**Background**

Contractors who clean logistics halls, stations and shopping centres run their own machines and pay for the repairs. They are short of night staff. They need a self-driving floor scrubber-sweeper that a person can also ride and steer, for spot work and for moving between halls.

**Goals**

- Sweep and scrub a path 810 mm wide in one pass, at 4,500 m² an hour or more.
- Pick up loose litter up to 30 mm.
- Press on the floor with at least 900 N when scrubbing hard.
- Run 6.5 hours on one charge in normal daily cleaning.
- Work two hours between water fills, at 1 litre a minute.
- Let one person change wear parts on site with hand tools.

**Constraints**

- Pass a 1,250 mm opening. Length at most 1,800 mm; height at most 1,600 mm, so that a driver sees over it.
- Dry mass at most 520 kg.
- Make a full turn within a 2.8 m circle.
- Carry a driver of 110 kg. The sites have short ramps of 11°, to be climbed with and without the driver.
- Fit the existing docks: water nozzle on the centre line, 694 mm above the floor; two charging contacts on the machine's left, 327 mm up, 40 mm apart, centred 385 mm behind the nozzle; floor gully 1,109 mm behind the nozzle and 180 mm to the right.
- Indoor use, with wet floors and detergent.
- Stop for people, and stop on touch. EN 60335-2-72 and IEC 63327 apply.
- 300 machines a year, at a selling price of about €45,000. Tooling must pay back within two years.

The maker is a medium-sized machine builder with machining, plastics, sheet metal, welding, painting and assembly shops. Its regular suppliers cover castings, forgings, mouldings of all kinds, rubber, extrusions, springs and electronics.

---

**What the ramp, the aisle and the shift ask for**

I plan for 475 kg dry, 150 kg of water and a 110 kg driver. On 11° the machine without a driver needs 625 × 9.81 × sin 11° = 1,170 N. On a 250 mm drive wheel that is 146 N m. With the driver it is 172 N m.

For the area rate, 1.78 m/s × 0.81 m gives 5,190 m² an hour. Two hours at 1 l/min take 120 litres. I provide 150 litres, and 190 litres for waste water.

**A standing driver between two water tanks**

A seated driver needs about 900 mm from pedals to backrest. Behind the front body that ends near 2,000 mm overall, over the 1,800 limit. A standing driver fits on a platform 250 mm above the floor, between two clean-water tanks. The platform also reaches over the middle of the squeegee, so the driver doesn't step on it.

The waste tank sits in the front body, above the electrics. The battery lies low in the middle. Lead-acid cells for 9.2 kWh weigh about 260 kg and would take the machine to some 660 kg. A lithium iron phosphate pack weighs 76 kg.

**One wheel that drives and steers**

The wheelbase is 901 mm. A front wheel that turns only 50° sweeps the front corner through a circle of about 3.3 m. At 90° the machine turns about the middle of its rear axle, and the corner stays within a 1,260 mm radius.

Two driven rear wheels would also turn on the spot and would grip better on ramps. They need a second gearmotor, brake and controller. The price decides for one bought 1,500 W wheel unit, rated 90 N m with a 200 N m peak. The ramp therefore uses its peak range.

With a full waste tank the front wheel carries about 3,500 N, an estimate. Turning it on the spot takes about 0.8 × 3,500 × 0.09 / 4 = 63 N m. A 200 W servo with a 40:1 gearbox drives a 20-tooth pinion on a 100-tooth wheel, and gives 100 N m at 90°/s. At the 200 N m peak the module 2 teeth carry 2,000 N, about 200 MPa at the root, so both gears are C45. A crossed roller bearing takes load and tilt in 22 mm of height. At 93° each way a peg on the fork meets a screw head.

**Frame**

Two 40 × 60 × 3 box tubes run from the nose to the platform. Taking all 3,500 N over 630 mm, and ignoring the load between, they see 121 MPa. Most of the rest is laser-cut S235 plate, welded and powder-coated; at 300 a year a cast frame would not earn back its patterns. The nose plate is bolted on, so no weld distorts the milled bearing seat.

Each rear wheel carries about 2,700 N. Its 30 mm axle seat sees 2,700 × 40 / 2,650 = 41 MPa.

**Sweeping and scrubbing with the same brushes**

Disc brushes scrub well but push 30 mm litter ahead of them. Two counter-rotating rollers, 160 mm in diameter and 810 mm long, throw it over the rear brush into a 6.6 litre hopper. The hood leaves 35 mm at the tightest point.

Four parallel links, 220 mm long, keep the deck level. A self-locking actuator lowers it, and its upper pin slides in slots against two springs. The deck weighs about 55 kg (540 N), and 15 mm of spring travel adds 2 × 15.5 × 15 = 465 N over the preload.

At 550 N a brush, with friction of 0.2, each needs 550 × 0.2 × 0.08 = 9 N m. A 600 W motor at 1,800 rpm gives 9.5 N m through a 3:1 toothed belt. The friction is assumed; if tests show more than 0.21, the motor must grow. The deck's welded body is stainless, because it works in detergent.

**Taking the water up again in a bend**

A fixed squeegee would leave the wet path in turns. This one trails from a pivot ahead of the rear axle, swings 30° each way and is centred by two springs. Its blades span 1,068 mm, so they overlap the brushes by 129 mm a side. Two small wheels set how far the blades bend, and the beam rocks 4° to follow the floor.

The fan draws the waste tank to 17 kPa below the air outside. That puts about 1,600 N on the 380 × 250 mm lid opening. The polyethylene tank therefore has ribs, and two 40 mm struts between roof and floor. A float shuts the fan's intake before water reaches it.

**Skins and tanks for 300 a year**

An injection mould for a front cover 0.8 m high costs in the order of €150,000. Over 600 machines in two years that is €250 for one cover. Vacuum-formed ABS, 3.5 mm thick and routed to shape, needs only a simple tool. The tanks are rotomoulded with 9 mm walls. The two light lenses are printed.

**Stopping**

The rubber edge on the bumper is 15 mm deep. At 0.12 m/s, with 0.1 s of reaction and 2.5 m/s² of braking, the machine would need 12 + 3 = 15 mm, with nothing to spare. The controller therefore holds the creep to 0.06 m/s, which costs time near objects: 6 + 1 = 7 mm leaves 8 mm for the edge's switching travel and a wet floor. Even so, the edge is the last guard only. Lidar, cameras and two low sensors stop the machine earlier, and near any object it creeps.

Edge and stop button open a safety relay. It drops two contactors in series and so sets the spring brake. A hand lever frees the wheel of a dead machine.

**Cables and hoses**

Pump and valve stand behind a steel partition, in a bay with drain holes. The motor cable reaches the drive wheel through the steering bearing's bore. The motor cables and the squeegee actuator's lead are clipped to the frame ahead of their free loops. The suction hose is a stretch hose. A kick plate separates hoses and loom from the driver's legs.

**Build and repair**

The frame is welded and coated first. Then come steering, rear wheels, squeegee linkage and the deck, which is built on a bench. Electrics, sensor tower, tanks and covers follow. What comes out in use goes in last: battery, hopper and skirts.

Two hand knobs free the squeegee beam. The side skirts swing out, and each brush leaves sideways behind a door with three screws. With the left skirt open, the hopper slides out to the left after one knob is loosened. The battery leaves to the rear once its plugs, two screws, the kick plate, the drain's hose branch and two wide hoses are off.

**Check against the brief**

- Path: met, 810 mm. Rate: 5,190 m²/h in straight runs; whether overlap and turns leave 4,500 is to be tested.
- Litter: 35 mm of room over the brush. The slit rubber fringe under the bumper hangs 15 mm above the floor; whether 30 mm litter passes it is to be tested.
- Floor force: about 1.1 kN estimated; to be tested.
- Run time: met by a new pack at light pressure with one driven wheel. 1,180 W × 6.5 h = 7.7 kWh, 83% of the pack. At full pressure, about 2,100 W, it lasts only 4.4 hours. Aged to 80%, the pack gives 6.2 hours at light pressure: missed, unless it is made larger.
- Water: met, 2.5 hours at 1 l/min.
- Opening: met, 1,100 mm running straight and about 1,150 mm with the squeegee at its stop.
- Length: met, 1,630 mm, and 1,673 mm with the squeegee swung. Height: met, 1,443 mm, and about 1,480 mm with the hand wheel's knob turned to the front.
- Mass: open until the rear drives are chosen and weighed; 475 kg without them: 468 kg of parts and some 7 kg of cables and hoses. The model's data still state 450 kg and have to be brought up to this.
- Turning circle: met, 2.5 m.
- Driver: met at rest. 1,080 N on a 200 mm strip of the 6 mm platform gives about 160 MPa through the drain holes, and S235 yields at 235. A hard step on it is still to be calculated.
- Ramp: 172 N m leaves 28 N m of the peak for rolling resistance and starting, so the torque must be recalculated with the rear drives. Grip is the weak spot, because clean water and driver load the rear axle. Estimates are 0.66 with full clean tanks, to be tested, and about 1.0 with the 110 kg driver. Ridden up 11°, the wheel slips: missed. The only brake acts on that same wheel, so machine and driver could slide back. Here grip outweighs price: both rear wheels must get drives and spring brakes with hand levers too, and with all three wheels gripping the ramp asks for tan 11° = 0.19. They may add 45 kg at most; their room beside the clean tanks, their controllers and fuses, and their effect on run time have to be worked out. At the ramp's foot the raised rear blade, 80 mm up and 413 mm behind the axle, needs 413 × tan 11° = 80 mm: nothing is left, so the squeegee must lift higher.
- Dock positions: met. Nozzle 694 mm up on the centre line; contacts 327 mm up, 40 mm apart, 385 mm behind it; drain 1,109 mm behind it, 180 mm to the right.
- Wear parts: hand tools suffice; the work on site is to be tested.
- Stopping (on touch, the sum leaves 8 mm of the edge at 0.06 m/s), standards, and life on wet floors with detergent: to be tested. The squeegee reaches 80 mm past the edge on each side without a touch switch: missed there, and one must be added.
- Price: not costed, and the rear drives raise it. Formed covers, rotomoulded tanks and laser-cut weldments serve it. Tooling payback isn't shown; it needs tool quotes.

One more point is open. The deck cannot tilt sideways. If one end of it alone catches a threshold, the links on that side take far more than half of the push: 1,600 N from the front wheel, and more once the rear wheels drive. The links have to be sized for that, then tested with all three pushing.

The model below still drives and brakes one wheel only. I won't release it until both rear wheels have their drives and brakes, and the squeegee its higher lift and touch switches.

design.py (build123d, millimetres) builds the pieces and their assembly, and ends with product, the parts list, where each made piece names the folder of its shop programs. Part 1 of 6:

FILE: design.py
"""TITAN 810 scrubber-sweeper robot. It drives toward -y, +x is its left side, and deck and squeegee are drawn raised."""
import math
from functools import cache

from build123d import *


# ---------------------------------------------------------------- the skin
SKIN = 3.5  # wall of the formed covers
SEAM, RIM_GAP = 3, 0.5
FRONT = -8  # y of the upright front face
SIDE = 405  # x of the upright side face
CHEEK_ANGLE = 58  # of the corner facets to the front, in plan
BAND_LOW, BAND_TOP, CREASE, LID_LOW, ROOF, PEAK = 297, 490, 660, 1146, 1197, 1328  # heights
NOSE_HALF, ROOF_HALF, PEAK_HALF = 300, 68, 48  # half widths of the front facet at crease, roof and peak
NOSE_LEAN, FLANK_LEAN = 14.7, 8
CAP_BACK = ((268, PEAK), (348, ROOF))  # y, z of the tower cap's rear slope
BAND_SEAM, LID_BACK, PANEL_BACK, PANEL_KNEE = 172, 772, 850, 870
NOTCH = ((169, BAND_TOP), (154, 513))  # x, z of the step in the seam between band and front cover
LIGHT = ((130, 591), (160, 557), (338, 557), (338, 591))
HATCH, HATCH_OFF = ((131, 849), (83, 999)), 250
DIMPLE, DIMPLE_LONG = 3, 12  # depth of the screws' oblong seats, and the length of their straight
WINDOW_Y, WINDOW_Z, WINDOW = 72, 1076, (108, 84)
EYE_Y, EYE_Z, EYE = 160, 1229, (50, 28)  # upper camera
PORT_Y, PORT_Z, PORT_D, PORT_SCREWS = -5, 694, 24, 29  # docking water inlet
SLOT_Z, SLOT, SLOT_TILT = 613, (132, 26), 32  # depth camera between the lights
NOSE_SCREWS = ((52, 1166), (194, 821))  # x, z
SONAR_X, SONAR_Z, SONAR_D, SONAR_BEZEL = 350, 576, 16, (24, 34)
MICROPHONE_X, MICROPHONE_Z, MICROPHONE_D = 106, 1221, 8
DOCK_EYE_X, DOCK_EYE_Z, DOCK_EYE_D = -252, 356, 12  # in the front band
LID_LIP, LID_LIP_HIGH = ((392, 1115), (474, 1115), (496, 1164), (396, 1164)), 7  # y, z of the finger lip on each side of the lid
CHARGE_Z, CHARGE_D, CHARGE_HOLES, ANTENNA_Z = 892, 36, 29, 1262  # the plug-in charger's socket, behind the hatch; the antenna, under the tower cap
DOOR_EDGE = ((246, BAND_TOP), (246, 700), (580, 1080))  # y, z
DOOR_SCREWS = ((592, 1054), (785, 1054), (330, 748), (278, 520), (760, 585))
TAB_T, TAB_TURNS = 4, (0, 0, 90)  # tabs behind the door, by which its upper screws hold the shoulder
COVER_HOLE, PANEL_SPIGOT = 8.5, 14  # doors and screen float on their M5 screws; with its door off, a shoulder hangs on the spigots of three bosses
DECK_ARCH = ((448, BAND_LOW), (502, 372), (865, 372), (975, 250))
DOCK_Y, DOCK_Z, DOCK = 380, 327, (84, 22)

# ---------------------------------------------------------------- the tanks
TANK_WALL, TANK_EDGE = 9, 20
BAY = 250  # half width of the driver's bay and the battery tunnel
TAPER = 0.05  # by which the rear flanks run in
WAIST = ((402, 730), (368, 782), (381, 833))  # x, z of the groove round the rear body, at PANEL_BACK
HIP_LEAN = 0.062
WING_TOP = ((1025, ROOF - 2), (1422, 1055))
WING_LOW, WING_BACK = 250, 1515
BRIDGE = ((1040, ROOF + 10), (1115, 1020), (1080, 700))  # front wall of the bay
AXLE_Y, REAR_WHEEL_D, REAR_WHEEL_W, TRACK = 1171, 300, 100, 750
TABLE = 620  # top of the plate that carries the waste tank
WASTE_TOP, WASTE_BACK, WASTE_GAP, WASTE_FRONT = 1186, 820, 23.5, 82  # the waste tank's top and back, and how far it lies under flank and nose
MANHOLE_AT, MANHOLE, GASKET, LID_PLATE = (0, 590), (380, 250), 10, 6
PIPE_X, PIPE_Z, PIPE_D, RISER_TAIL = 115, 674, 40, 44  # suction inlet and drain, for hose of 38 bore
RISER_GASKET, STANDPIPE_SPIGOT = (40, 56, 3), 20  # the spigot slides in the fan's gasket, so the tank's floor may breathe
BOSS_SPIGOT, TANK_FLOAT = 4, 3  # a boss stays blind in the tank's wall; steel that is bolted to a tank leaves it so much room each way
PLUG_D, FOOT_SOCKET = 14, (22, 30, 5.8)  # welded through a tank's wall: flush M5 sockets; the waste tank's feet, by spigot, collar and the collar's height
STRUT_AT, STRUT_D = (120, 410), 40  # two struts hold the waste tank's roof and floor apart against the suction
SOCKET_D, SOCKET_FLANGE, CONDUIT = 18, 2, (16, 2, 92)  # welded through a tank's wall: threaded sockets, and a tube's diameter, wall and length
WASTE_RIBS_X, WASTE_RIB_Y, WING_RIBS_Z = (-230, 0, 230), 680, (550, 700, 850)
WASTE_FULL, CLEAN_FULL = 1082, 1065  # 190 and 150 litres
SUMP, SUMP_Y, SUMP_Z = (110, 60), (590, 840), TABLE + 20  # a trough 10 under the floor leads to the drain, whose lip lies 6.5 under the floor
MOUTH_Z, RISER_OFF = 1152, 65  # the riser's lip stands 53 over the full level; 2.5 m/s2 raises the water there by 50
FLOAT_AT, FLOAT_SEAT, FLOAT_D, CAGE, CAGE_NECK = (-62, 530), 1148, 50, (64, 52, 84), 8  # the fan's intake, 66 over the middle of the full tank's surface; its cage's diameter, bore and length
BAFFLE, BAFFLE_LOW = (360, 220, 8), 930  # across both struts
BASKET_X, BASKET_DEEP, BASKET_T, BASKET_GAP, BASKET_LEDGE, BASKET_GRIP_D, MESH = (-24, 160), 95, 1, 2, 7, 8, (6.4, 16)  # 3.7 litres; it hangs on the manhole's rim; its holes and their pitch
BASKET_OUT = 700  # the basket is lifted out past the open lid's edge
WIDE_TAIL, TAIL, FINE_TAIL, OUTLET_LONG = 32, 10, 8, 50  # for hoses of these bores
TANK_BOLTS, OUTLET_AT = ((1125, 400), (1440, 305)), (990, 298)  # y, z
HINGE_X, HINGE_Y, HINGE_Z, HINGE_HOLES, HINGE_FOOT, HINGE_LEAF, LID_OPEN = 135, 770, 1228, 27, 20, 22, 60
HANDLE_X, HANDLE_Y, HANDLE_SPAN, HANDLE_HIGH = 286, 1205, 160, 46
POD_Y, POD_Z, POD_SLANT, POD_TILT, POD_WALL, POD_FEET_X, POD_SCREWS, POD_WINDOW = 1130, 1056, 33, 31, 2.5, 98, 78, (126, 35)
LAMP_AT, LAMP_HOLES = (370, 1440), 40
TYPE_PLATE_AT, TYPE_PLATE, TYPE_PLATE_HOLES = (938.5, 903), (34, 70, 1.5), (9, 26)  # in a shallow seat on each wing
WASTE_BOLTS = ((330, 690), (320, 148))

# ---------------------------------------------------------------- frame
RAIL, RAIL_X, RAIL_Y, RAIL_LOW = (40, 60, 3), 210, (40, 1050), 325
RAIL_OUT, RAIL_TOP = RAIL_X + RAIL[0] / 2, RAIL_LOW + RAIL[1]
CROSS_Y = (60, 560, 1030)
NOSE_EDGE, NOSE_BOLTS_Y, RAIL_BUSH_D = RAIL_OUT - 2, (115, 260, 365), 20  # the nose plate is bolted under the rails, so that no weld draws its seats
FLOOR_T, NOSE_T, QUARTER_T, LUG_T, STAY_T, TABLE_T, TAB_W = 6, 12, 8, 10, 6, 6, 30
PLAY, EYE_PLAY, PIN_HOLE, PIN_THREAD = 0.1, 0.6, 12.2, 16  # beside a roller, and beside a bush or an actuator's eye; for shoulder screws to ISO 7379
BUSH_PRESS, BUSH_PLAY = 0.07, 0.07  # a plastic bush's oversize outside, and its bore's oversize once it is pressed in
FLOOR, FLOOR_BACK = RAIL_TOP + FLOOR_T, 1062
POSTS, POST_D = ((270, 95), (355, 535), (235, 790)), 20
LEDGE, LEDGE_Y = (92, 100), (780, 1420)  # the clean tanks stand on these, free to grow
PLATFORM, PLATFORM_BACK = 250, 1579  # it reaches over the squeegee, so that nobody steps on that
HOSE_X, HOSE_Y, HOSE_SLOT = 195, 1090, (1100, 1128, 54)  # where the suction hose comes up through the platform
AXLE = (50, 5, 640)  # tube: diameter, wall, length
WHEEL_BEARING, WHEEL_BEARINGS_X = (30, 62, 16), (335, 385)
TOWER_GAP, TOWER_T, RIB_X, RIB_T, RIB_DEEP, RIB_TAB, SHELF_T = 26.5, 6, 41, 6, 44, 9, 6
PADS = ((208, EYE_Z), (162, WINDOW_Z), (62, TABLE - TABLE_T - 15))  # y, z of the plates that carry the front sensors
PAD_HOLES, MAGNETS = 16, (88, 874)
KICK_Y, KICK_T, KICK_HALF, KICK_FOOT, KICK_TOP, REAR_EYE_Z = 1150, 2, 218, (175, 1163), (150, 970), 600  # it shuts hoses and cables off from the driver's knees

# ---------------------------------------------------------------- bumper
BUMPER_LINE, BUMPER_R = ((335, -25), (455, 145), (455, 300)), 70  # outside of the apron
BUMPER_TOP, BUMPER_T, APRON_LOW, APRON_T, FRINGE_LOW, FRINGE_T, BUMPER_SCREW_Z = 135, 6, 68, 3, 15, 4, 104
LEG_Y, LEG_T, LEG_X, LEG_ROOT, LEG_BOLTS, LEG_EYE = 175, 20, (245, 290), 160, (256, 279), (262, 246)
EDGE_BOX_AT, EDGE_BOX_HOLES = (420, 258), 30  # the safety edge ends in a terminal box under each end of the plate
CLIFF_X, CLIFF_Y, CLIFF_Z = 337, 200, 232  # low sensors under the band

# ---------------------------------------------------------------- drive and steering
STEER_Y, STEER_RANGE, WHEEL_D, WHEEL_W = 270, 93, 250, 90
SLEW, SLEW_HOLES = (80, 124, 165, 22), (97, 148)  # bore, roller circle, outside, width; screw circles
MODULE, GEAR_TEETH, PINION_TEETH, GEAR_FACE, GEAR_HUB, BACKLASH = 2, 100, 20, 17, 20, 0.15
SLEW_SEAT, SERVO_PILOT, SEAT_FIT = 2, 50, 0.04  # the bearing's recess and the servo's bore, cut in one set-up
SLEW_LOW = RAIL_LOW - NOSE_T + SLEW_SEAT - SLEW[3]
GEAR_LOW, FORK_T = SLEW_LOW - GEAR_HUB, 10
GUARD, GUARD_GAP, GUARD_TAB, GUARD_ANGLES = (300, 3, 48), 3.5, (12, 4), (30, 180, 270)  # the tube round the steering gears: diameter, wall, length; reach and thickness of its tabs
SERVO_Y, SERVO_HOLES, SERVO_SHAFT = STEER_Y - MODULE * (GEAR_TEETH + PINION_TEETH) / 2, 36, 14
PINION_HUB, PINION_KEYWAY, PINION_SCREW_Z = 33, SERVO_SHAFT / 2 + 2.3, 25
CHEEKS_X, DRIVE_CIRCLE, DRIVE_ANGLES = (59, -52), 164, (0, 60, 120, 180)
HUB_GAP, HUB_BUSH = 3, (22, 16)  # the fork is wider than the drive unit, and a bush that slides in its outer cheek makes up the rest
RELEASE_LONG, RELEASE_ANGLE = 96, 150  # the brake's hand lever is reached from the front, over the bumper
FORK_DOWEL, FORK_DOWEL_CIRCLE, TRACTION_CABLE = (8, 20), 150, 15
FORK_STOP, FORK_STOP_CIRCLE, STOP_SCREW, STOP_HEAD = (20, 48), 244, (10, 16), 16  # at each end of the steering's range, a peg in the fork's crown meets a screw's head under the nose plate
COLUMN_D, COLUMN_HEX, COLUMN_DEEP = 25, 19, 40  # the hand wheel's shaft, its hexagon, and its length in the sensor's two bearings
HELM_AT, HELM_TILT, HELM_D, HELM_RISE = (940, 1350), 30, 325, 68
CONSOLE, CONSOLE_TOP, CONSOLE_SCREWS = (153, 843, 1020), 1312, 70  # half width, front, back
COLUMN_Y, COLUMN_FEET_X, COLUMN_FEET_Y, COLUMN_T, SENSOR_HOLES = (876, 964), 112, (884, 985), 6, 34
STOP_AT, SCREEN_Z, SCREEN_HOLES = (905, 1247), 1105, (89, 51)
LIDAR_Y, LIDAR_D, LIDAR_HIGH, LIDAR_POST_X, LIDAR_BASE_T, LIDAR_WAY, LIDAR_CAP = 213, 86, 100, 56, 4, 48, (150, 8)

# ---------------------------------------------------------------- brush deck
DECK_Y, BRUSH_PITCH, BRUSH_D, BRUSH_LONG = 625, 180, 160, 810
DECK_DROP, DECK_RISE, DECK_PRESS = 55, 25, 35  # from the place drawn to the floor, and up; further down, 15 to load the springs and 20 for the bristles' bending and wear
# The actuator's upper pin rides in two slots, and two springs pull it down: 15 up from its stop, they and the deck's weight give 1.1 kN on the floor
DECK_FLOAT, WORK_FLOAT, SLIDER, GALLOWS_X, STIRRUP, FLOAT_SPRING = 35, 15, (25, 30, 40), 30, (35, 5), (32, 4.5)
HOOK_TONGUE, HOOK_EYE, HOOK_Z = (18, 8.5), (8, 1.6), 9  # each hook hangs in a tongue: its width and reach past the wire; its eye's size and offset; the lower hook's height
BRUSH_Z = DECK_DROP + BRUSH_D / 2
HOOD_X, HOOD_TOP, HOOD_T, END_T, IDLER_T = 412, 225, 3, 6, 4
HOOD_SLOPE = [(181, 166), (136, HOOD_TOP)]
THROAT_TOP, THROAT = 258, (10, 65, 172)  # the hood rises over the rear brush, which throws litter of up to 35 into the hopper
LINK_LONG, LINK_T, LINK_Y, LINK_Z, LINK_RISE = 220, 12, 218, (185, 250), 15
BELT_PITCH, BELT_TEETH, BELT_W, BELT_X, PULLEY_TEETH, BELT_SPAN = 5, 107, 15, 431, (18, 54), 175.15  # HTD 5M
BELT_SLOT = 5  # the motor slides so far to tension its belt
BRUSH_BEARING, HOUSING, HOUSING_CIRCLE, MOTOR_CIRCLE, HEX = (15, 35, 11), (66, 26), 51, 70, 22
SHAFT_SEATS, KEY = (49, 21.5), (5, 16, 37)  # length of the drive and idler seats; key's width, length and place
IDLER_EARS, IDLER_CIRCLE = (55, 150, 345), 188
COVER_DEEP, COVER_WALL, COVER_POSTS, COVER_RADII = 30, 2, (60, 105), (48, 51)
SKIRT_GAP, SKIRT_T, SKIRT_Y, SKIRT_SCREWS = 40, (5, 4, 3), (381, 876), [(y, 126) for y in (410, 555, 700, 845)]
SKIRT_TOP, STRIP_Z, SKIRT_SET = 147, (108, 136), (15, 7)  # slots under the strip: a skirt is set so far up as the brushes wear, and down as it wears itself
# A wiper turns in behind each skirt and sheds its water at x = 340, inside the track of a squeegee that has swung to its stop
WIPER_LONG, WIPER_ANGLE, WIPER_LAP, WIPER_HOLES = 176, 45, 4, 60
KNUCKLE, KNUCKLE_Y, SKIRT_OPEN = (25, 60), 393, 90  # each skirt swings out about its front end
SKIRT_POST_D, SKIRT_POST_AT, SKIRT_SPIGOT, LATCH_D = 16, (765, 222), (10, 17), 5  # its rear end is pinned on a post
RAM_Y, RAM_Z, RAM_EYE = 500, (252, 547), 29  # the deck actuator's pins
SPRAY_D, SPRAY_BORE, SPRAY_HALF, SPRAY_FEED, SPRAY_TABS_X, SPRAY_REACH = 14, 9, 400, -300, 180, 14
SPRAY_JETS, JET_D = range(-360, 361, 80), 0.8  # 1 l/min at 0.11 bar, 4.2 at 2 bar
HOPPER_T, HOPPER_TOP_T, HOPPER_HALF, HOPPER_Y, HOPPER_Z = 1.5, 2, 410, (801, 918), (85, 158)  # 6.6 litres under its lip
RUNNER, RUNNER_Y, GUIDE_T, GUIDE_PLAY, HOPPER_KNOB_X = (30, 15, 1.5), 733, 2, 1, 385  # the hopper slides out to the left, hanging in a guide on the hood

# ---------------------------------------------------------------- squeegee, sized as it stands on the floor
KING_Y, KING_D, SLEEVE, SLEEVE_Z, SWING, YOKE_T = 1000, 30, 44.2, (130, 240), 30, 8
KING_BUSH, STOP_D, STOP_LEVER = (KING_D, 34, 26, 42, 2), 20, 48
ARM, ARM_PIN, ARM_END, LIFT_ANGLE = (40, 20), (1045, 86), 1436, 8.5
JACK_PINS, JACK_EYE = ((1045, 218), (1275, 190)), 19  # the squeegee actuator's, on yoke and arm
JACK_PRESS = 5  # stroke beyond the floor: the squeegee lands on its wheels, and follows a dip of 15
ROLL, ROLL_Y, ROLL_SLEEVE, ROLL_BUSH, ROLL_COLLAR = 4, 1465, (32, 76), (20, 23, 21.5, 30, 1.5), (40.2, 25)  # the beam rocks about a pin that points aft
PITCH_BOLTS, PITCH_T, PITCH_SLOT = (1360, 1420), 8, 4  # the front bolt's slot sets the blades' pitch by 2 degrees each way
SUPPORT_AT, SUPPORT_WHEEL, SUPPORT_T, SUPPORT_SLOT, LAY_OVER = (365, 1545), (50, 20), 5, 8, 6  # two wheels carry the beam; their slots set how far the blades lay over
SPRING_Y, SPRING_Z, SPRING_X, SPRING_D, SPRING_WIRE, PEG_D, PEG_GROOVE, PEG_HEAD = 1030, 160, 190, 30, 5, 16, (10, 6), 7
HOOK_HOLE, HOOK_WEB = 14, 6  # each centring spring hooks round the web between two holes in a yoke cheek
BLADE_HALF, BLADE_ARCS = 534, ((1524, 1368), (1577, 1392))  # y of the front and rear wall's blade face, in the middle and at the tips
BEAM_Z, BEAM_T, CARRIER_T, RIM_T, BLADE_T, STRAP_T, STRAP_Z = 60, 10, 12, 5, 4, 3, 45
RIM_LOW, SPOUT_BEND, SPOUT_LEGS, END_SEAL_T, CARRIER_NOSE = 24, 40, (10, 35), 6, (80, 1470)
STRAP_SCREWS = (-0.94, -0.56, -0.19, 0.19, 0.56, 0.94)  # shares of the half arc
KNOB_AT, ROLLER_AT, SPOUT_AT = (385, 1464), (515, 1393), (64, 1548)

# ---------------------------------------------------------------- units on the floor plate: x, y, size, screw spacing along x
UNITS = {
    "Traction controller": (150, 112, (150, 105, 58), 134),
    "Brush controller": (-150, 112, (150, 105, 58), 134),
    "Converter": (-150, 255, (150, 85, 40), 134),
    "Contactor": (118, 480, (80, 50, 70), 66),
    "Second contactor": (0, 398, (80, 50, 70), 66),
    "Precharge resistor": (-170, 324, (80, 34, 36), 66),
    "Fuse holder": (205, 480, (80, 34, 36), 66),
    "Servo fuse": (0, 222, (80, 34, 36), 66),
    "Brush fuse": (0, 320, (80, 34, 36), 66),
    "Safety relay": (305, 470, (80, 70, 90), 66),
    "Pump": (SPRAY_FEED, 300, (100, 150, 100), 84),
    "Valve": (SPRAY_FEED, 190, (70, 45, 110), 56),
}
FOOT_T, GROMMET_HOLE, WATER_PORTS, MANIFOLD_X, MANIFOLD_HALF = 6.5, 30, 85, -112, 62
DRAIN_AT, DRAIN_HIGH, DRAIN_HOLES = (-180, 1104), 120, 38  # the waste tank's valve lets out through the platform, over the dock's gully
BRANCH, BRANCH_SLOT, CUFF_Z, CUFF_OUT, CUFF = (25, 80, 105), (392, 446, 50), 900, 36, (70, 230, 18)  # the hand drain hose: its fork's height, length and top; its way through the kick plate; its clip; its cuff under and over that, and the cap's thread
PARTITION_X, PARTITION_T, PARTITION_Y, PARTITION_HOLE, WET_DRAINS = -241, 3, (4, 600), (186, 560), ((-290, 480), (-270, 50))  # it shuts pump and valve off from the electrics
FILTER_AT, FILTER_PORTS, FILTER_HALF = (-370, 385), 45, 44  # the strainer hangs under the floor plate, and its bowl comes off by hand under the band
SPEAKER_AT, SPEAKER_HOLES, STUD_D, POLE_D, POLES_X = (305, 300), 46, 12, 20, (180, 120)
SENSOR_WAY, DECK_WAY, DOCK_WAY, FEED_WAY, SPRAY_WAY, TOWER_WAY = (350, 160), (66, 425), (368, 290), (FILTER_AT[0], 290), (SPRAY_FEED, 114), (0, 78)  # holes for cables and hoses
CLIP_POST, CLIP_X, CLIP_Y, JACK_CLIP = 80, 60, 367, (-110, 990)  # clips grip each cable that runs on to a moving part
LOOM_X, PIPES_Z = (236, 268), 316  # the loom, beside the battery and outside the table's post; the height of what runs over the deck
BATTERY, BATTERY_Y = (436, 470, 214), 800  # it slides out through the driver's bay, once the kick plate is off and the two wide hoses are pulled
BATTERY_TOES, BATTERY_BOLTS = ((100, 552), (-100, 552)), ((130, 1048), (-130, 1048))  # its front feet run under keepers
BOX_AT, BOX, TRAY_T, BOX_T, BOX_POSTS = (205, 300), (270, 200, 70), 3, 2, ((120, 80), (-120, -80))
COMPUTER_AT, COMPUTER_HOLES = (-55, 15), (48, 124)
BOARD_AT, BOARD, BOARD_HOLES, BOARD_SOCKETS_X, BOARD_SOCKETS, BOARD_LIFT = (72, -8), (90, 150), (82, 140), 19, 66, 10
FAN_AT, FAN_HOLES, FAN_ANGLES, EXHAUST_AT, FAN_GASKET = (-142, 472), 84, (60, 180, 300), (-142, 372), (38, 66, 9)
EXHAUST_Z, SILENCER = (242, 421), (60, 60)  # the wet air leaves under the frame
PEDALS = ((100, 1270), (-100, 1270))
BLOCKS_X, BLOCKS_Y, BLOCK = (200, 0, -200), (215, 470), (40, 36, 20)  # glued inside the band


# ================================================================ helpers
LOW = (Align.CENTER, Align.CENTER, Align.MIN)
UP, DOWN, LEFT, RIGHT, FORE, AFT = (0, 0, 1), (0, 0, -1), (1, 0, 0), (-1, 0, 0), (0, -1, 0), (0, 1, 0)
SIDES = (1, -1)
PITCH = {3: 0.5, 4: 0.7, 5: 0.8, 6: 1, 8: 1.25, 10: 1.5, 12: 1.75}


def sin(angle):
    return math.sin(math.radians(angle))


def cos(angle):
    return math.cos(math.radians(angle))


def tan(angle):
    return math.tan(math.radians(angle))


def at(point, way=UP, x=None):
    """A place whose z points that way."""
    way = Vector(way).normalized()
    x = Vector(x or (AFT if abs(way.X) > 0.9 else LEFT))
    return Location(Plane(point, x - way * x.dot(way), way))


def flipped(vector):
    return Vector(-vector.X, vector.Y, vector.Z)


def across(plane):
    """The same plane on the robot's other side."""
    return Plane(flipped(plane.origin), -flipped(plane.x_dir), flipped(plane.z_dir))


def both(*places):
    """These places on the left, then the same on the right."""
    return [*places, *(Location(across(Plane(place))) for place in places)]


def pairs(*planes):
    return [*planes, *map(across, planes)]


def symmetric(half):
    """An outline from its half at +x."""
    return [*half, *((-p[0], *p[1:]) for p in reversed(half))]


def on(plane, x=None, y=None, z=None):
    """The point of a plane that has the two given coordinates."""
    way = Vector(*(v is None for v in (x, y, z)))
    start = Vector(x or 0, y or 0, z or 0)
    return start + way * ((plane.origin - start).dot(plane.z_dir) / way.dot(plane.z_dir))


def spot(plane, **coordinates):
    """A place on a plane, pointing out of it."""
    return at(on(plane, **coordinates), plane.z_dir)


def outline(points, radius=0):
    """A flat face through (x, y) or (x, y, radius) corners."""
    corners, runs = [Vector(p[0], p[1]) for p in points], []
    for k, corner in enumerate(corners):
        r = points[k][2] if len(points[k]) > 2 else radius
        a, b = ((corners[n % len(corners)] - corner).normalized() for n in (k - 1, k + 1))
        half = a.get_angle(b) / 2
        runs.append([corner + a * (r / tan(half)), corner + (a + b).normalized() * (r / sin(half) - r), corner + b * (r / tan(half))] if r else [corner])
    edges = []
    for run, following in zip(runs, runs[1:] + runs[:1]):
        edges += [Edge.make_three_point_arc(*run)] if len(run) > 1 else []
        edges += [Edge.make_line(run[-1], following[0])] if (run[-1] - following[0]).length > 1e-6 else []
    face = Face(Wire(edges))
    return face if face.normal_at().Z > 0 else outline(points[::-1], radius)


def faceted(planes, wall=0, radius=0):
    """The solid that lies by wall behind all these planes, its edges rounded."""
    solid = Solid.make_box(4000, 4000, 4000, Plane((-2000, -2000, -2000)))
    for plane in planes:
        solid = solid.split(plane.offset(-wall), Keep.BOTTOM)
    return solid.fillet(radius - wall, solid.edges()) if radius else solid


def slopes(plane, corners, angles, height):
    """The planes of a boss (of a pocket, if height is negative) that has these corners on a plane, anticlockwise, and sides at these angles to it."""
    up, points = plane.z_dir * math.copysign(1, height), [Vector(c) for c in corners]
    sides = [Plane(a, z_dir=(b - a).normalized().cross(plane.z_dir) * sin(angle) + up * cos(angle)) for a, b, angle in zip(points, points[1:] + points[:1], angles)]
    return [*sides, Plane(points[0] + up * abs(height), z_dir=up), Plane(points[0] - up * 70, z_dir=-up)]


def blended(body, tool, radius, cut):
    """A body with a pocket cut or a boss added, and the crease between the two rounded."""
    joined = (body - tool if cut else body + tool).solid()
    return joined.fillet(radius, new_edges(body, tool, combined=joined)) if radius else joined


def pocket(body, planes, wall, floor=0, rim=0):
    return blended(body, faceted(planes, -wall, floor), rim and rim - wall, True)


def boss(body, planes, wall, crest=0, foot=0):
    return blended(body, faceted(planes, wall, crest), foot and foot + wall, False)


def seen(frame, points, radius=7):
    """The outline through these points of the skin, seen along a forming tool's pull; a point may come with its own radius."""
    corners = [p if isinstance(p, tuple) else (p, radius) for p in points]
    return outline([(*tuple(frame.to_local_coords(p))[:2], r) for p, r in corners])


def drill(places, d, depth, frame=Plane.XY, above=1):
    """Holes in the piece being built, down from each place; the piece itself lies at frame."""
    back = (frame if isinstance(frame, Location) else Location(frame)).inverse()
    add([Solid.make_cylinder(d / 2, depth + above, Plane(back * place).offset(-depth)) for place in places], mode=Mode.SUBTRACT)


def circles(d, points):
    """Holes in the sketch being drawn."""
    with Locations(*(tuple(p)[:2] for p in points)):
        Circle(d / 2, mode=Mode.SUBTRACT)


def ring_of(centre, d, angles):
    return [(centre[0] + d / 2 * cos(a), centre[1] + d / 2 * sin(a)) for a in angles]


def raised(places, height):
    return [place * Pos(0, 0, height) for place in places]


def upright(*xs):
    """Places for plates that are drawn in y and z."""
    return [Location(Plane.YZ.offset(x)) for x in xs]


def folded(points, t, r):
    """The section of a bent sheet of thickness t, which lies to the left of these points; r is the inside radius."""
    corners = [Vector(*p) for p in points]
    ways = [(b - a).normalized() for a, b in zip(corners, corners[1:])]
    near, far = [], []
    for corner, a, b in zip(corners, ways[:1] + ways, ways + ways[-1:]):
        turn, across_sheet = a.cross(b).Z, Vector(UP).cross(a + b) * (t / (1 + a.dot(b)))
        radii = (0, 0) if abs(turn) < 1e-9 else (r + t, r) if turn > 0 else (r, r + t)
        near.append((corner.X, corner.Y, radii[0]))
        far.append((*tuple(corner + across_sheet)[:2], radii[1]))
    return outline(near + far[::-1])


def lathe(*profile):
    """Adds a round body from (diameter, z) corners, each with a radius if it has one."""
    revolve(Plane.XZ * outline([(d / 2, *rest) for d, *rest in profile]), Axis.Z)


def rod(d, start, end, mode=Mode.ADD):
    way = Vector(end) - Vector(start)
    add(Solid.make_cylinder(d / 2, way.length, Plane(at(start, way))), mode=mode)


def barrel(d, low, high, mode=Mode.ADD):
    rod(d, (0, 0, low), (0, 0, high), mode)


def block(low, high, radius=0, mode=Mode.ADD):
    """Adds a box between two corners, its edges rounded."""
    solid = Solid.make_box(*(Vector(high) - Vector(low)), Plane(low))
    add(solid.fillet(radius, solid.edges()) if radius else solid, mode=mode)


def hexagon(flats, low, high, mode=Mode.ADD):
    extrude(Plane.XY.offset(low) * outline(ring_of((0, 0), flats / cos(30), range(0, 360, 60))), amount=high - low, mode=mode)


# ================================================================ the skin's facets
def cheek(low, high):
    """A corner facet from two points of its front edge."""
    return Plane(low, z_dir=Vector(cos(CHEEK_ANGLE), sin(CHEEK_ANGLE)).cross(high - low))


FACE = Plane((0, FRONT, 0), LEFT, FORE)
SLOPE = Plane((0, FRONT, CREASE), LEFT, (0, -cos(NOSE_LEAN), sin(NOSE_LEAN)))
CORNER = cheek(on(FACE, x=NOSE_HALF, z=0), on(FACE, x=NOSE_HALF, z=CREASE))
CHEEK = cheek(on(SLOPE, x=NOSE_HALF, z=CREASE), on(SLOPE, x=ROOF_HALF, z=ROOF))
TEMPLE = cheek(on(SLOPE, x=ROOF_HALF, z=ROOF), on(SLOPE, x=PEAK_HALF, z=PEAK))
WALL = Plane((SIDE, 0, 0), AFT, LEFT)
FLANK = Plane((SIDE, 0, CREASE), AFT, (cos(FLANK_LEAN), 0, sin(FLANK_LEAN)))
WING = Plane((WAIST[2][0], PANEL_BACK, WAIST[2][1]), z_dir=(1, TAPER, tan(FLANK_LEAN)))
HIP = Plane((WAIST[0][0], PANEL_BACK, WAIST[0][1]), z_dir=(1, TAPER, HIP_LEAN))
GROOVE = [Plane((a[0], PANEL_BACK, a[1]), z_dir=(1, TAPER, (a[0] - b[0]) / (b[1] - a[1]))) for a, b in zip(WAIST, WAIST[1:])]
SLOT_FACE = Plane((0, FRONT, 637), LEFT, (0, -cos(SLOT_TILT), -sin(SLOT_TILT)))
CAP_SLOPE = Plane((0, *CAP_BACK[0]), LEFT, (0, CAP_BACK[0][1] - CAP_BACK[1][1], CAP_BACK[1][0] - CAP_BACK[0][0]))
ENDS = [Plane((0, 1000, 0), z_dir=AFT), Plane((0, 0, 200), z_dir=DOWN)]

# Each cover's own coordinates: z is the way that it comes off its forming tool.
NOSE_FRAME = FACE
SIDE_FRAME = WALL
SHOULDER_FRAME = Plane(at(CHEEK.origin, CHEEK.z_dir, (cos(CHEEK_ANGLE), sin(CHEEK_ANGLE), 0)))
DOOR_FRAME = Plane(at(HIP.origin, HIP.z_dir))
ROOF_FRAME = Plane.XY.offset(ROOF)


def ridge(solid, a, b):
    """The edges in which two facets meet, on both sides."""
    lies = lambda edge, plane: all(abs((Vector(abs(v.X), v.Y, v.Z) - plane.origin).dot(plane.z_dir)) < 12 for v in edge.vertices())
    return [e for e in solid.edges() if lies(e, a) and lies(e, b) and abs(e.tangent_at().Z) > 0.5]


@cache
def hull(wall, top=ROOF + 60):
    """The front body: an upright base under the leaning tower."""
    base = faceted([FACE, *pairs(CORNER, WALL), *ENDS], wall)
    base = base.fillet(55 - wall, ridge(base, FACE, CORNER))
    base = base.fillet(30 - wall, ridge(base, CORNER, WALL))
    tower = faceted([SLOPE, *pairs(CHEEK, FLANK), ENDS[0].offset(10), Plane((0, 0, CREASE - 100), z_dir=DOWN), Plane.XY.offset(top)], wall)
    tower = tower.fillet(25 - wall, ridge(tower, SLOPE, CHEEK))
    tower = tower.fillet(45 - wall, ridge(tower, CHEEK, FLANK))
    return (base - (faceted([Plane((0, 0, CREASE - 90), z_dir=DOWN)]) - tower)).solid()


@cache
def mast(wall, top=PEAK):
    """The tower's tip, which carries the lidar."""
    tip = faceted([SLOPE, *pairs(TEMPLE), CAP_SLOPE, Plane.XY.offset(top), Plane((0, 0, ROOF - 60), z_dir=DOWN)], wall)
    tip = tip.fillet(25 - wall, ridge(tip, SLOPE, TEMPLE))
    tip = tip.fillet(30 - wall, [tip.edges().group_by(Axis.Z)[-1].sort_by(Axis.Y)[-1]])
    crest = tip.edges().group_by(Axis.Z)[-1].sort_by(Axis.Y)[0]
    return tip.fillet(8 - wall, [crest])


def trapezium(plane, low, high):
    """Four corners on a front facet, from the half width and height of its lower and upper edge."""
    return [on(plane, x=x, z=z) for x, z in symmetric([low, high])]


def dished(body, plane, floor, depth, wall):
    """A shallow seat with this floor and softly rounded sides."""
    rings = [plane.offset(rise - depth - wall) * floor.outer_wire().offset_2d(0.1 + wall * tan(17.5) + rise * tan(55)) for rise in (0, depth + 2)]
    dish = Solid.make_loft(rings, ruled=True)
    return blended(body, dish.fillet(7 + wall, dish.faces().sort_by(Axis(plane.origin, plane.z_dir))[0].edges()), 8 - wall, True)


def dimple(wall):
    """What an oblong screw seat takes out of a facet."""
    floor, rim = (r + wall * tan(17.5) for r in (8, 8 + DIMPLE * tan(55)))
    half = [(floor, -DIMPLE - wall, 7 + wall), (rim, -wall - 0.1, 8 - wall), (rim + 5, 0.1 - wall), (rim + 5, 1 - wall)]
    end = Pos(0, DIMPLE_LONG / 2) * Solid.revolve(Plane.XZ * outline([(0, -DIMPLE - wall), *half, (0, 1 - wall)]), 180, Axis.Z)
    return Solid.extrude(Plane.XZ.offset(DIMPLE_LONG / 2) * outline(symmetric(half)), (0, DIMPLE_LONG, 0)) + [end, Rot(0, 0, 180) * end]


@cache
def nose_form(wall):
    """The front cover's shape; sides are listed left, top, right, bottom."""
    nose = (hull(wall) + mast(wall)).solid()
    nose = pocket(nose, slopes(Plane((0, 134, 0), LEFT, FORE), trapezium(Plane.XZ.offset(-134), (47, 1190), (38, 1256)), (78, 80, 78, 58), 134 - EYE_Y), wall, 7, 8)
    window = Plane((0, WINDOW_Y + 1, 0), LEFT, FORE)
    nose = boss(nose, slopes(window, trapezium(window, (70, WINDOW_Z - 57), (70, WINDOW_Z + 57)), (78, 82, 78, 70), 1), wall, 10, 7)
    nose = dished(nose, SLOPE, Face(hatch_trim().outer_wire().offset_2d(3)), SKIN, wall)
    port = Plane((0, PORT_Y + 1, 0), LEFT, FORE)
    nose = boss(nose, slopes(port, trapezium(port, (47, 600), (47, 722)), (65, 65, 65, 65), 1), wall, 9, 7)
    scoop = slopes(FACE, trapezium(FACE, (122, 528), (86, 637)), (65, SLOT_TILT, 65, 24), -60)
    nose = pocket(nose, scoop, wall, 8, 8)
    for x, z in symmetric(NOSE_SCREWS):
        nose -= spot(SLOPE, x=x, z=z) * dimple(wall)
    return nose.solid()


def nose_seam(gap=0):
    """The seam behind the front cover, upward."""
    corners = [(CORNER, 372, BAND_TOP + SEAM), (CORNER, 371, 615), (CORNER, 360, CREASE), (CHEEK, 300, 736), (CHEEK, 96, ROOF), (TEMPLE, 74, 1283)]
    return [on(plane, x=x + gap, z=z) for plane, x, z in corners]


def light_window(side, play=0):
    face = outline([(side * x, z, r) for (x, z), r in zip(LIGHT, (6.5, 6.5, 12, 12))])
    return Face(face.outer_wire().offset_2d(-play)) if play else face


def nose_trim():
    seam = nose_seam()
    with BuildSketch() as trim:
        add(outline(symmetric([*((x + 1.5, z + SEAM) for x, z in NOTCH[::-1]), *((p.X, p.Z, r) for p, r in zip(seam, (2, 60, 40, 60, 60, 12)))]), 7))
        add([light_window(side) for side in SIDES], mode=Mode.SUBTRACT)
        add(seen(NOSE_FRAME, trapezium(SLOPE, (HATCH[0][0] - 14, HATCH[0][1] + 9), (HATCH[1][0] - 6, HATCH[1][1] - 6)), 10), mode=Mode.SUBTRACT)
        for z, size, radius in ((WINDOW_Z, WINDOW, 7), (EYE_Z, EYE, 11), (SLOT_Z, SLOT, 12)):
            with Locations((0, z)):
                RectangleRounded(*size, radius, mode=Mode.SUBTRACT)
    return trim.sketch


def formed(form, frame, trim, depth):
    """Adds a formed sheet, trimmed along the pull, to the piece being built; depth is how far it reaches under its frame."""
    cutter = Solid.extrude(frame.offset(-depth) * trim.face(), frame.z_dir * (depth + 200))
    add(frame.to_local_coords(((form(0) & cutter) - form(SKIN)).solids().sort_by(SortBy.VOLUME)[-1]))


NOSE_FIXINGS = both(*(spot(SLOPE, x=x, z=z) * Pos(0, 0, -DIMPLE) for x, z in NOSE_SCREWS))
PORT = at((0, PORT_Y, PORT_Z), FORE)
PORT_FIXINGS = both(PORT * Pos(PORT_SCREWS, 0))
SONARS = both(spot(CORNER, x=SONAR_X, z=SONAR_Z))
MICROPHONES = both(spot(TEMPLE, x=MICROPHONE_X, z=MICROPHONE_Z))
DOCK_EYE = spot(FACE, x=DOCK_EYE_X, z=DOCK_EYE_Z)
ANTENNA = spot(CAP_SLOPE.offset(-SKIN), x=0, z=ANTENNA_Z) * Rot(180, 0, 0)


def make_front_cover():
    with BuildPart() as cover:
        formed(nose_form, NOSE_FRAME, nose_trim(), 260)
        drill(NOSE_FIXINGS, 6.6, 5, NOSE_FRAME)
        drill([PORT], PORT_D, 5, NOSE_FRAME)
        drill(PORT_FIXINGS, 4.5, 5, NOSE_FRAME)
        drill(SONARS, SONAR_D, 5, NOSE_FRAME)
    return cover.part


@cache
def hatch_form(wall):
    return pocket(faceted([SLOPE], wall), slopes(SLOPE, trapezium(SLOPE, (75, 897), (63, 986)), (55, 60, 55, 10), -12), wall, 6, 7)


def hatch_trim():
    return seen(SLOPE, trapezium(SLOPE, *HATCH), 16)


def make_hatch():
    """Two magnets hold it; it is pulled off by hand to plug in a charger."""
    with BuildPart() as hatch:
        formed(hatch_form, SLOPE, hatch_trim(), 30)
    return hatch.part


def band_trim():
    return outline(symmetric([(SIDE + 5, BAND_LOW, 2), (SIDE + 5, BAND_TOP, 2), *NOTCH]), 7)


def make_front_band():
    with BuildPart() as band:
        formed(hull, NOSE_FRAME, band_trim(), BAND_SEAM - 1 - FRONT)
        drill([DOCK_EYE], DOCK_EYE_D, 5, NOSE_FRAME)
    return band.part


@cache
def flank_form(wall):
    """The left flank, with the recesses of shoulder and door and the swelling that runs on into the rear body."""
    flank = hull(wall)
    flank = pocket(flank, slopes(CHEEK, [on(CHEEK, y=y, z=z) for y, z in ((95, 777), (166, 800), (306, 1126), (184, 1084))], (25, 28, 22, 9), -11), wall)
    flank = pocket(flank, slopes(CHEEK, [on(CHEEK, y=y, z=z) for y, z in ((368, 1124), (480, 1124), (498, 1190), (386, 1190))], (24, 24, 24, 24), -8), wall)
    flank = pocket(flank, slopes(FLANK, [on(FLANK, y=y, z=z) for y, z in ((305, 668), (440, 668), (688, 953), (606, 1022))], (5, 7, 25, 30), -9), wall)
    flank = pocket(flank, [Plane(GROOVE[1].origin, z_dir=-GROOVE[1].z_dir), Plane(on(FLANK, y=745, z=822), z_dir=(-1, -0.16, 0.08)), Plane(on(FLANK, y=800, z=712), z_dir=(-1, 0, -0.5)), Plane((340, 0, 0), z_dir=RIGHT)], wall)
    swelling = [HIP, GROOVE[0], Plane((SIDE, 545, BAND_TOP), z_dir=(1, -0.46, 0.24)), Plane(on(HIP, y=745, z=715), z_dir=(1, -0.3, 0.5)), Plane((300, 0, 0), z_dir=RIGHT), *(end.offset(-20) for end in ENDS)]
    return boss(flank, swelling, wall)


def panel_back(z):
    """y of the rear body's front face."""
    return PANEL_BACK + 8 - max(z - PANEL_KNEE, 0) * 0.07


def shoulder_trim():
    low, knee, top = DOOR_EDGE
    door = [(on(FLANK, y=panel_back(top[1]) - 1, z=top[1] + SEAM), 2), (on(FLANK, y=top[0] - 2, z=top[1] + SEAM), 23), (on(FLANK, y=knee[0] - 4, z=knee[1] + 1), 23), on(WALL, y=low[0] - 4, z=CREASE), (on(WALL, y=low[0] - 4, z=low[1] + SEAM), 2)]
    lid = [(on(CHEEK, y=CAP_BACK[1][0] - 2, z=ROOF - 1), 2), (on(CHEEK, y=368, z=LID_LOW - 2), 12), on(CHEEK, y=500, z=LID_LOW - 2), on(FLANK, y=560, z=LID_LOW - 2), on(FLANK, y=LID_BACK + SEAM, z=LID_LOW - 2)]
    post = [(on(FLANK, y=y, z=ROOF - 10), 5) for y in (LID_BACK + SEAM, panel_back(ROOF) - 1)]
    seam = [*nose_seam(4)[:4], on(CHEEK, x=101, z=ROOF - 1)]
    return seen(SHOULDER_FRAME, [*zip(seam, (2, 60, 40, 60, 2)), *lid, *post, *door])


def on_flank(y, z):
    """A place on whichever facet of the flank lies outermost there."""
    facet = HIP if y > 600 and z < WAIST[0][1] else FLANK if z > CREASE else WALL
    return spot(facet, y=y, z=z)


DOOR_FIXINGS = [on_flank(y, z) for y, z in DOOR_SCREWS]


@cache
def make_left_shoulder():
    with BuildPart() as shoulder:
        formed(flank_form, SHOULDER_FRAME, shoulder_trim(), 220)
    return shoulder.part


def door_trim():
    (y, low), knee, top = DOOR_EDGE
    grip = [(y, 532, 2), (y + 14, 532, 7), (y + 14, 616, 7), (y, 616, 2)]
    back = [(panel_back(top[1]) - 2, top[1], 2), (panel_back(0) - 2, PANEL_KNEE, 200), (panel_back(0) - 2, low + SEAM, 70)]
    corners = [(y, low + SEAM, 2), *grip, (*knee, 20), (*top, 20), *back]
    return seen(DOOR_FRAME, [(on_flank(y, z).position, r) for y, z, r in corners])


@cache
def make_left_door():
    with BuildPart() as door:
        formed(flank_form, DOOR_FRAME, door_trim(), 100)
        drill(DOOR_FIXINGS, COVER_HOLE, 5, DOOR_FRAME)
    return door.part


def side_band_trim():
    return outline([(BAND_SEAM + 1, BAND_LOW), (*DECK_ARCH[0], 10), (*DECK_ARCH[1], 20), (556, DECK_ARCH[1][1]), (600, BAND_TOP), (BAND_SEAM + 1, BAND_TOP)], 2)


def left_band_trim():
    with BuildSketch() as trim:
        add(side_band_trim())
        with Locations((DOCK_Y, DOCK_Z)):
            RectangleRounded(*DOCK, 7, mode=Mode.SUBTRACT)
    return trim.sketch


def make_left_band(trim=left_band_trim):
    with BuildPart() as band:
        formed(flank_form, SIDE_FRAME, trim(), 60)
    return band.part


def other_hand(part):
    with BuildPart() as twin:
        add(part.mirror(Plane.YZ))
    return twin.part


def make_right_shoulder():
    return other_hand(make_left_shoulder())


def make_right_door():
    return other_hand(make_left_door())


def make_right_band():
    return other_hand(make_left_band(side_band_trim))


def cap_notch():
    """What the front cover takes out of the tower cap, seen from the front."""
    low, high = nose_seam(2)[-2:]
    foot = low + (low - high) * 0.2
    return outline(symmetric([(foot.X, foot.Z), (high.X, high.Z + 2, 14)]))


def make_tower_cap():
    with BuildPart() as cap:
        add(ROOF_FRAME.to_local_coords(mast(0) - mast(SKIN)))
        split(bisect_by=Plane.XY.offset(1.5))
        extrude(ROOF_FRAME.to_local_coords(NOSE_FRAME * cap_notch()), amount=-215, mode=Mode.SUBTRACT)
        drill(MICROPHONES, MICROPHONE_D, 5, ROOF_FRAME)
        drill(LIDAR_POSTS, 6.6, 12, ROOF_FRAME)
        drill([LIDAR], LIDAR_WAY, 5, ROOF_FRAME)
    return cap.part


@cache
def lid_form(wall):
    lid = hull(wall, ROOF)
    lid = lid.fillet(20 - wall, lid.edges().group_by(Axis.Z)[-1].sort_by(Axis.Y)[:1])
    lip = slopes(CHEEK, [on(CHEEK, y=y, z=z) for y, z in LID_LIP], (60,) * 4, LID_LIP_HIGH)
    for planes in (lip, map(across, lip)):
        lid = boss(lid, planes, wall, 6, 4)
    return lid


def lid_trim():
    front = CAP_BACK[1][0] + SEAM
    return outline(symmetric([(195, front, 30), (266, front + 30), (SIDE, front + 30), (SIDE, LID_BACK)]), 7)


def make_lid():
    with BuildPart() as lid:
        formed(lid_form, ROOF_FRAME, lid_trim(), ROOF - LID_LOW - 1)
        drill(LID_FIXINGS, 5.5, 5, ROOF_FRAME)
    return lid.part


# ================================================================ tanks
def grown(points, wall):
    """An outline, with wall taken off all round."""
    face = outline(points)
    return Face(face.outer_wire().offset_2d(-wall)) if wall else face


def rib(body, plane, start, end, depth, angle, wall):
    """A stiffening groove in a flat wall, its floor 40 wide."""
    side = plane.z_dir.cross(end - start).normalized() * (20 + depth / tan(angle))
    return pocket(body, slopes(plane, [start - side, end - side, end + side, start + side], (angle,) * 4, -depth), wall, 12, 14)

@cache
def rear_form(wall):
    """The rear body's left half: a wing and half the bridge."""
    # One tank a side, since a mould has two halves only
    r, arch = TANK_EDGE + 4, REAR_WHEEL_D / 2 + 22
    front = [(panel_back(ROOF), WING_TOP[0][1], 30), (panel_back(0), PANEL_KNEE, 200), (panel_back(0), BAND_TOP, 72), (602, BAND_TOP, r), (558, DECK_ARCH[1][1], r)]
    with BuildSketch() as side:
        add(outline([*front, (*DECK_ARCH[2], 15), (*DECK_ARCH[3], r), (WING_BACK, WING_LOW, r), (*WING_TOP[1], 40), (*WING_TOP[0], 80)]))
        with Locations((AXLE_Y, REAR_WHEEL_D / 2)):
            Circle(arch, mode=Mode.SUBTRACT)
        fillet([v for v in side.vertices() if abs(v.Y - WING_LOW) < 0.1 and abs(v.X - AXLE_Y) < arch], r)
    profile = Face(side.face().outer_wire().offset_2d(-wall)) if wall else side.face()
    section = [(on(HIP, y=PANEL_BACK, z=-200).X, -200), *((x, z, 30) for x, z in WAIST), (on(WING, y=PANEL_BACK, z=1300).X, 1300), (-100, 1300), (-100, -200)]
    start = Plane(at((WAIST[2][0], PANEL_BACK, 0), (TAPER, -1, 0)) * Pos(-WAIST[2][0], 0, 400))
    flank = Solid.extrude(start * grown(section, wall), start.z_dir * -1200)
    flare = Solid.make_cone(arch + 110, arch - 40, 30, Plane(spot(HIP, y=AXLE_Y, z=REAR_WHEEL_D / 2)).offset(-5 - wall * 1.02))
    flank = blended(flank, flare, 100 + wall, False)
    half = (flank & Solid.extrude(Plane.YZ * profile, (500, 0, 0))).solid()
    tiers = []
    for low, high in ((0, 690), (690, 910), (910, 1300)):
        tier = (half & faceted([Plane((0, 0, low), z_dir=DOWN), Plane.XY.offset(high)])).solid()
        outside = [e for face in tier.faces() if face.normal_at().X > 0.5 for e in face.edges()]
        rim = [e for face in tier.faces() if abs(face.normal_at().X) < 0.01 and low + 1 < face.center().Z < high - 1 for e in face.edges() if e in outside]
        tiers.append(tier.fillet(TANK_EDGE - wall, sorted(rim, key=lambda e: e.length)))
    half = tiers[0].fuse(*tiers[1:]).solid()
    half = pocket(half, slopes(WING, [on(WING, y=y, z=z) for y, z in ((915, 857), (970, 857), (962, 949), (907, 949))], (16,) * 4, -2.5), wall)
    top, knee, low = BRIDGE
    bay = [(400, 100, 40), (1700, 100, 40), (1700, 1400, 40), (2 * top[0] - knee[0], 2 * top[1] - knee[1], 40), (*knee, 60), (*low, 40), (400, low[1], 40)]
    bay = Solid.extrude(Plane.YZ.offset(-50) * grown(bay, -wall), (50 + BAY + wall, 0, 0))
    bay = bay.fillet(12 + wall, bay.edges().group_by(Axis.X)[-1])
    cut = (half - bay).solid()
    half = cut.fillet(TANK_EDGE - wall, [e for e in new_edges(half, bay, combined=cut) if e.center().X > 1])
    half = half.split(Plane.YZ.offset(1 + wall), Keep.TOP)
    half = half.fillet(14 - wall, half.edges().group_by(Axis.X)[0])
    for z in WING_RIBS_Z:
        half = rib(half, Plane((BAY, 0, 0), z_dir=RIGHT), Vector(BAY, 1150, z), Vector(BAY, 1400, z), 20, 55, wall)
    return half


@cache
def waste_form(wall):
    """Its floor, back and flanks are ribbed against the fan's 17 kPa."""
    sides = [plane.offset(-WASTE_GAP) for plane in (CHEEK, FLANK)]
    back, floor = Plane((0, WASTE_BACK, 0), z_dir=AFT), Plane((0, 0, TABLE), z_dir=DOWN)
    tank = faceted([SLOPE.offset(-WASTE_FRONT), *pairs(*sides), back, Plane.XY.offset(WASTE_TOP), floor], wall, TANK_EDGE + 2)
    through = (TABLE - 100, WASTE_TOP + 100)
    for x in WASTE_RIBS_X:
        tank = rib(tank, floor, *(on(floor, x=x, y=y) for y in (130, 735)), 40, 55, wall)
        tank = rib(tank, back, *(on(back, x=x, z=z) for z in through), 30, 55, wall)
    for flank in pairs(sides[1]):
        tank = rib(tank, flank, *(on(flank, y=WASTE_RIB_Y, z=z) for z in through), 30, 55, wall)
    (x, z), (front, end) = (size / 2 - wall for size in SUMP), SUMP_Y
    sump = Solid.make_box(2 * x, end, 2 * z, Plane((-PIPE_X - x, front + wall, SUMP_Z - z)))
    sump = sump.fillet(TANK_EDGE + 4 - wall, sump.edges()).split(Plane((0, end - wall, 0), z_dir=AFT), Keep.BOTTOM)
    return blended(tank, sump if wall else sump.fillet(4, sump.edges().group_by(Axis.Y)[-1]), 3 + wall, False)


WING_SLOPE = Plane((0, *WING_TOP[0]), LEFT, (0, WING_TOP[0][1] - WING_TOP[1][1], WING_TOP[1][0] - WING_TOP[0][0]))
DASH = Plane((0, *BRIDGE[0]), LEFT, (0, BRIDGE[0][1] - BRIDGE[1][1], BRIDGE[1][0] - BRIDGE[0][0]))
HANDLE = at(on(WING_SLOPE, x=HANDLE_X, y=HANDLE_Y), WING_SLOPE.z_dir, AFT)
POD = at(on(WING, y=POD_Y, z=POD_Z), WING.z_dir, (0, cos(POD_SLANT), -sin(POD_SLANT)))
SCREEN = spot(DASH, x=0, z=SCREEN_Z)
HANDLE_FEET = [HANDLE * Pos(side * HANDLE_SPAN / 2, 0) for side in SIDES]
POD_FEET = [POD * Pos(side * POD_FEET_X, 0) for side in SIDES]
SCREEN_FEET = [SCREEN * Pos(SCREEN_HOLES[0], side * SCREEN_HOLES[1]) for side in SIDES]
COLUMN_FEET = [at((COLUMN_FEET_X, y, WING_TOP[0][1])) for y in COLUMN_FEET_Y]
LAMP = at((*LAMP_AT, WING_LOW), DOWN, (-TAPER, 1, 0))
LAMP_FEET = [LAMP * Pos(side * LAMP_HOLES, 0) for side in SIDES]
TYPE_SEAT = at(on(WING, y=TYPE_PLATE_AT[0], z=TYPE_PLATE_AT[1]), WING.z_dir) * Pos(0, 0, -2.5) * Rot(0, 0, 5)
TYPE_FEET = [TYPE_SEAT * Pos(side * TYPE_PLATE_HOLES[0], -side * TYPE_PLATE_HOLES[1]) for side in SIDES]
BRIDGE_WALL = Plane((0, *BRIDGE[2]), LEFT, (0, BRIDGE[1][1] - BRIDGE[2][1], BRIDGE[2][0] - BRIDGE[1][0]))
KICK_BOSS, BOSS_HIGH = spot(BRIDGE_WALL, x=KICK_TOP[0], z=KICK_TOP[1]), WASTE_GAP - SKIN - TAB_T
WING_INSERTS, WING_SOCKETS = [*POD_FEET, *SCREEN_FEET, *LAMP_FEET, *TYPE_FEET], HANDLE_FEET + COLUMN_FEET
WING_BOSSES = [at((BAY, y, z), RIGHT) for y, z in TANK_BOLTS]
OUTLET = at((BAY, *OUTLET_AT), RIGHT)
VENT, FILLER = (at((x, 930, WING_TOP[0][1])) for x in (115, 215))
CLEAN_LEVELS = [at((BAY, y, z), RIGHT) for y, z in ((1090, 450), (1165, CLEAN_FULL))]
POD_WAY = POD * Pos(12, 3) * Rot(180, 0, 0)  # the side camera's cable crosses the tank in a welded tube
CONDUIT_ENDS = [POD_WAY * Rot(180, 0, 0), POD_WAY * Pos(0, 0, (POD_WAY.position.X - BAY) / WING.z_dir.X)]


@cache
def wing_shell():
    with BuildPart() as tank:
        add(rear_form(0))
        add(rear_form(TANK_WALL), mode=Mode.SUBTRACT)
        drill([OUTLET], WIDE_TAIL, TANK_WALL + 1)
        drill([FILLER], 50, TANK_WALL + 1)
        drill([VENT], 6, TANK_WALL + 1)
        drill(CONDUIT_ENDS, CONDUIT[0], TANK_WALL + 3, above=3)
        drill(WING_SOCKETS, SOCKET_D, TANK_WALL + 1)
        drill(WING_INSERTS, PLUG_D, TANK_WALL + 5)
        drill([*WING_BOSSES, KICK_BOSS], 12, BOSS_SPIGOT)
    return tank.part


def make_left_clean_tank():
    return wing_shell()


def make_right_clean_tank():
    with BuildPart() as tank:
        add(wing_shell())
        drill(CLEAN_LEVELS, 12, TANK_WALL + 1)
    return other_hand(tank.part)


def make_type_plate():
    wide, high, t = TYPE_PLATE
    with BuildPart() as plate:
        with BuildSketch():
            RectangleRounded(wide, high, 4)
        extrude(amount=t)
        drill(raised(TYPE_FEET, t), 5.5, t, TYPE_SEAT)
    return plate.part


PANEL_BOSSES = both(*(place * Pos(0, 0, -WASTE_GAP) for place in DOOR_FIXINGS[:3]))
HINGE_FEET = both(*(at((HINGE_X + side * HINGE_HOLES, HINGE_Y + HINGE_FOOT, WASTE_TOP)) for side in SIDES))
LID_FIXINGS = both(*(at((HINGE_X + side * 10, HINGE_Y - HINGE_LEAF, ROOF - SKIN), DOWN) for side in SIDES))
INLET, DRAIN, HIGH_LEVEL = (at(point, AFT) for point in ((PIPE_X, WASTE_BACK, PIPE_Z), (-PIPE_X, SUMP_Y[1], SUMP_Z), (-90, WASTE_BACK, WASTE_FULL)))
STANDPIPE = at((*FAN_AT, TABLE), DOWN)
WASTE_FEET = [at((x, y, TABLE), DOWN) for x, y in symmetric(WASTE_BOLTS)]
STRUT_ENDS = [at((x, y, z), way) for z, way in ((TABLE, DOWN), (WASTE_TOP, UP)) for x, y in symmetric([STRUT_AT])]


def manhole(grow=0):
    (x, y), (w, h) = MANHOLE_AT, MANHOLE
    return outline(symmetric([(x + w / 2 + grow, y - h / 2 - grow), (x + w / 2 + grow, y + h / 2 + grow)]), 40 + grow)
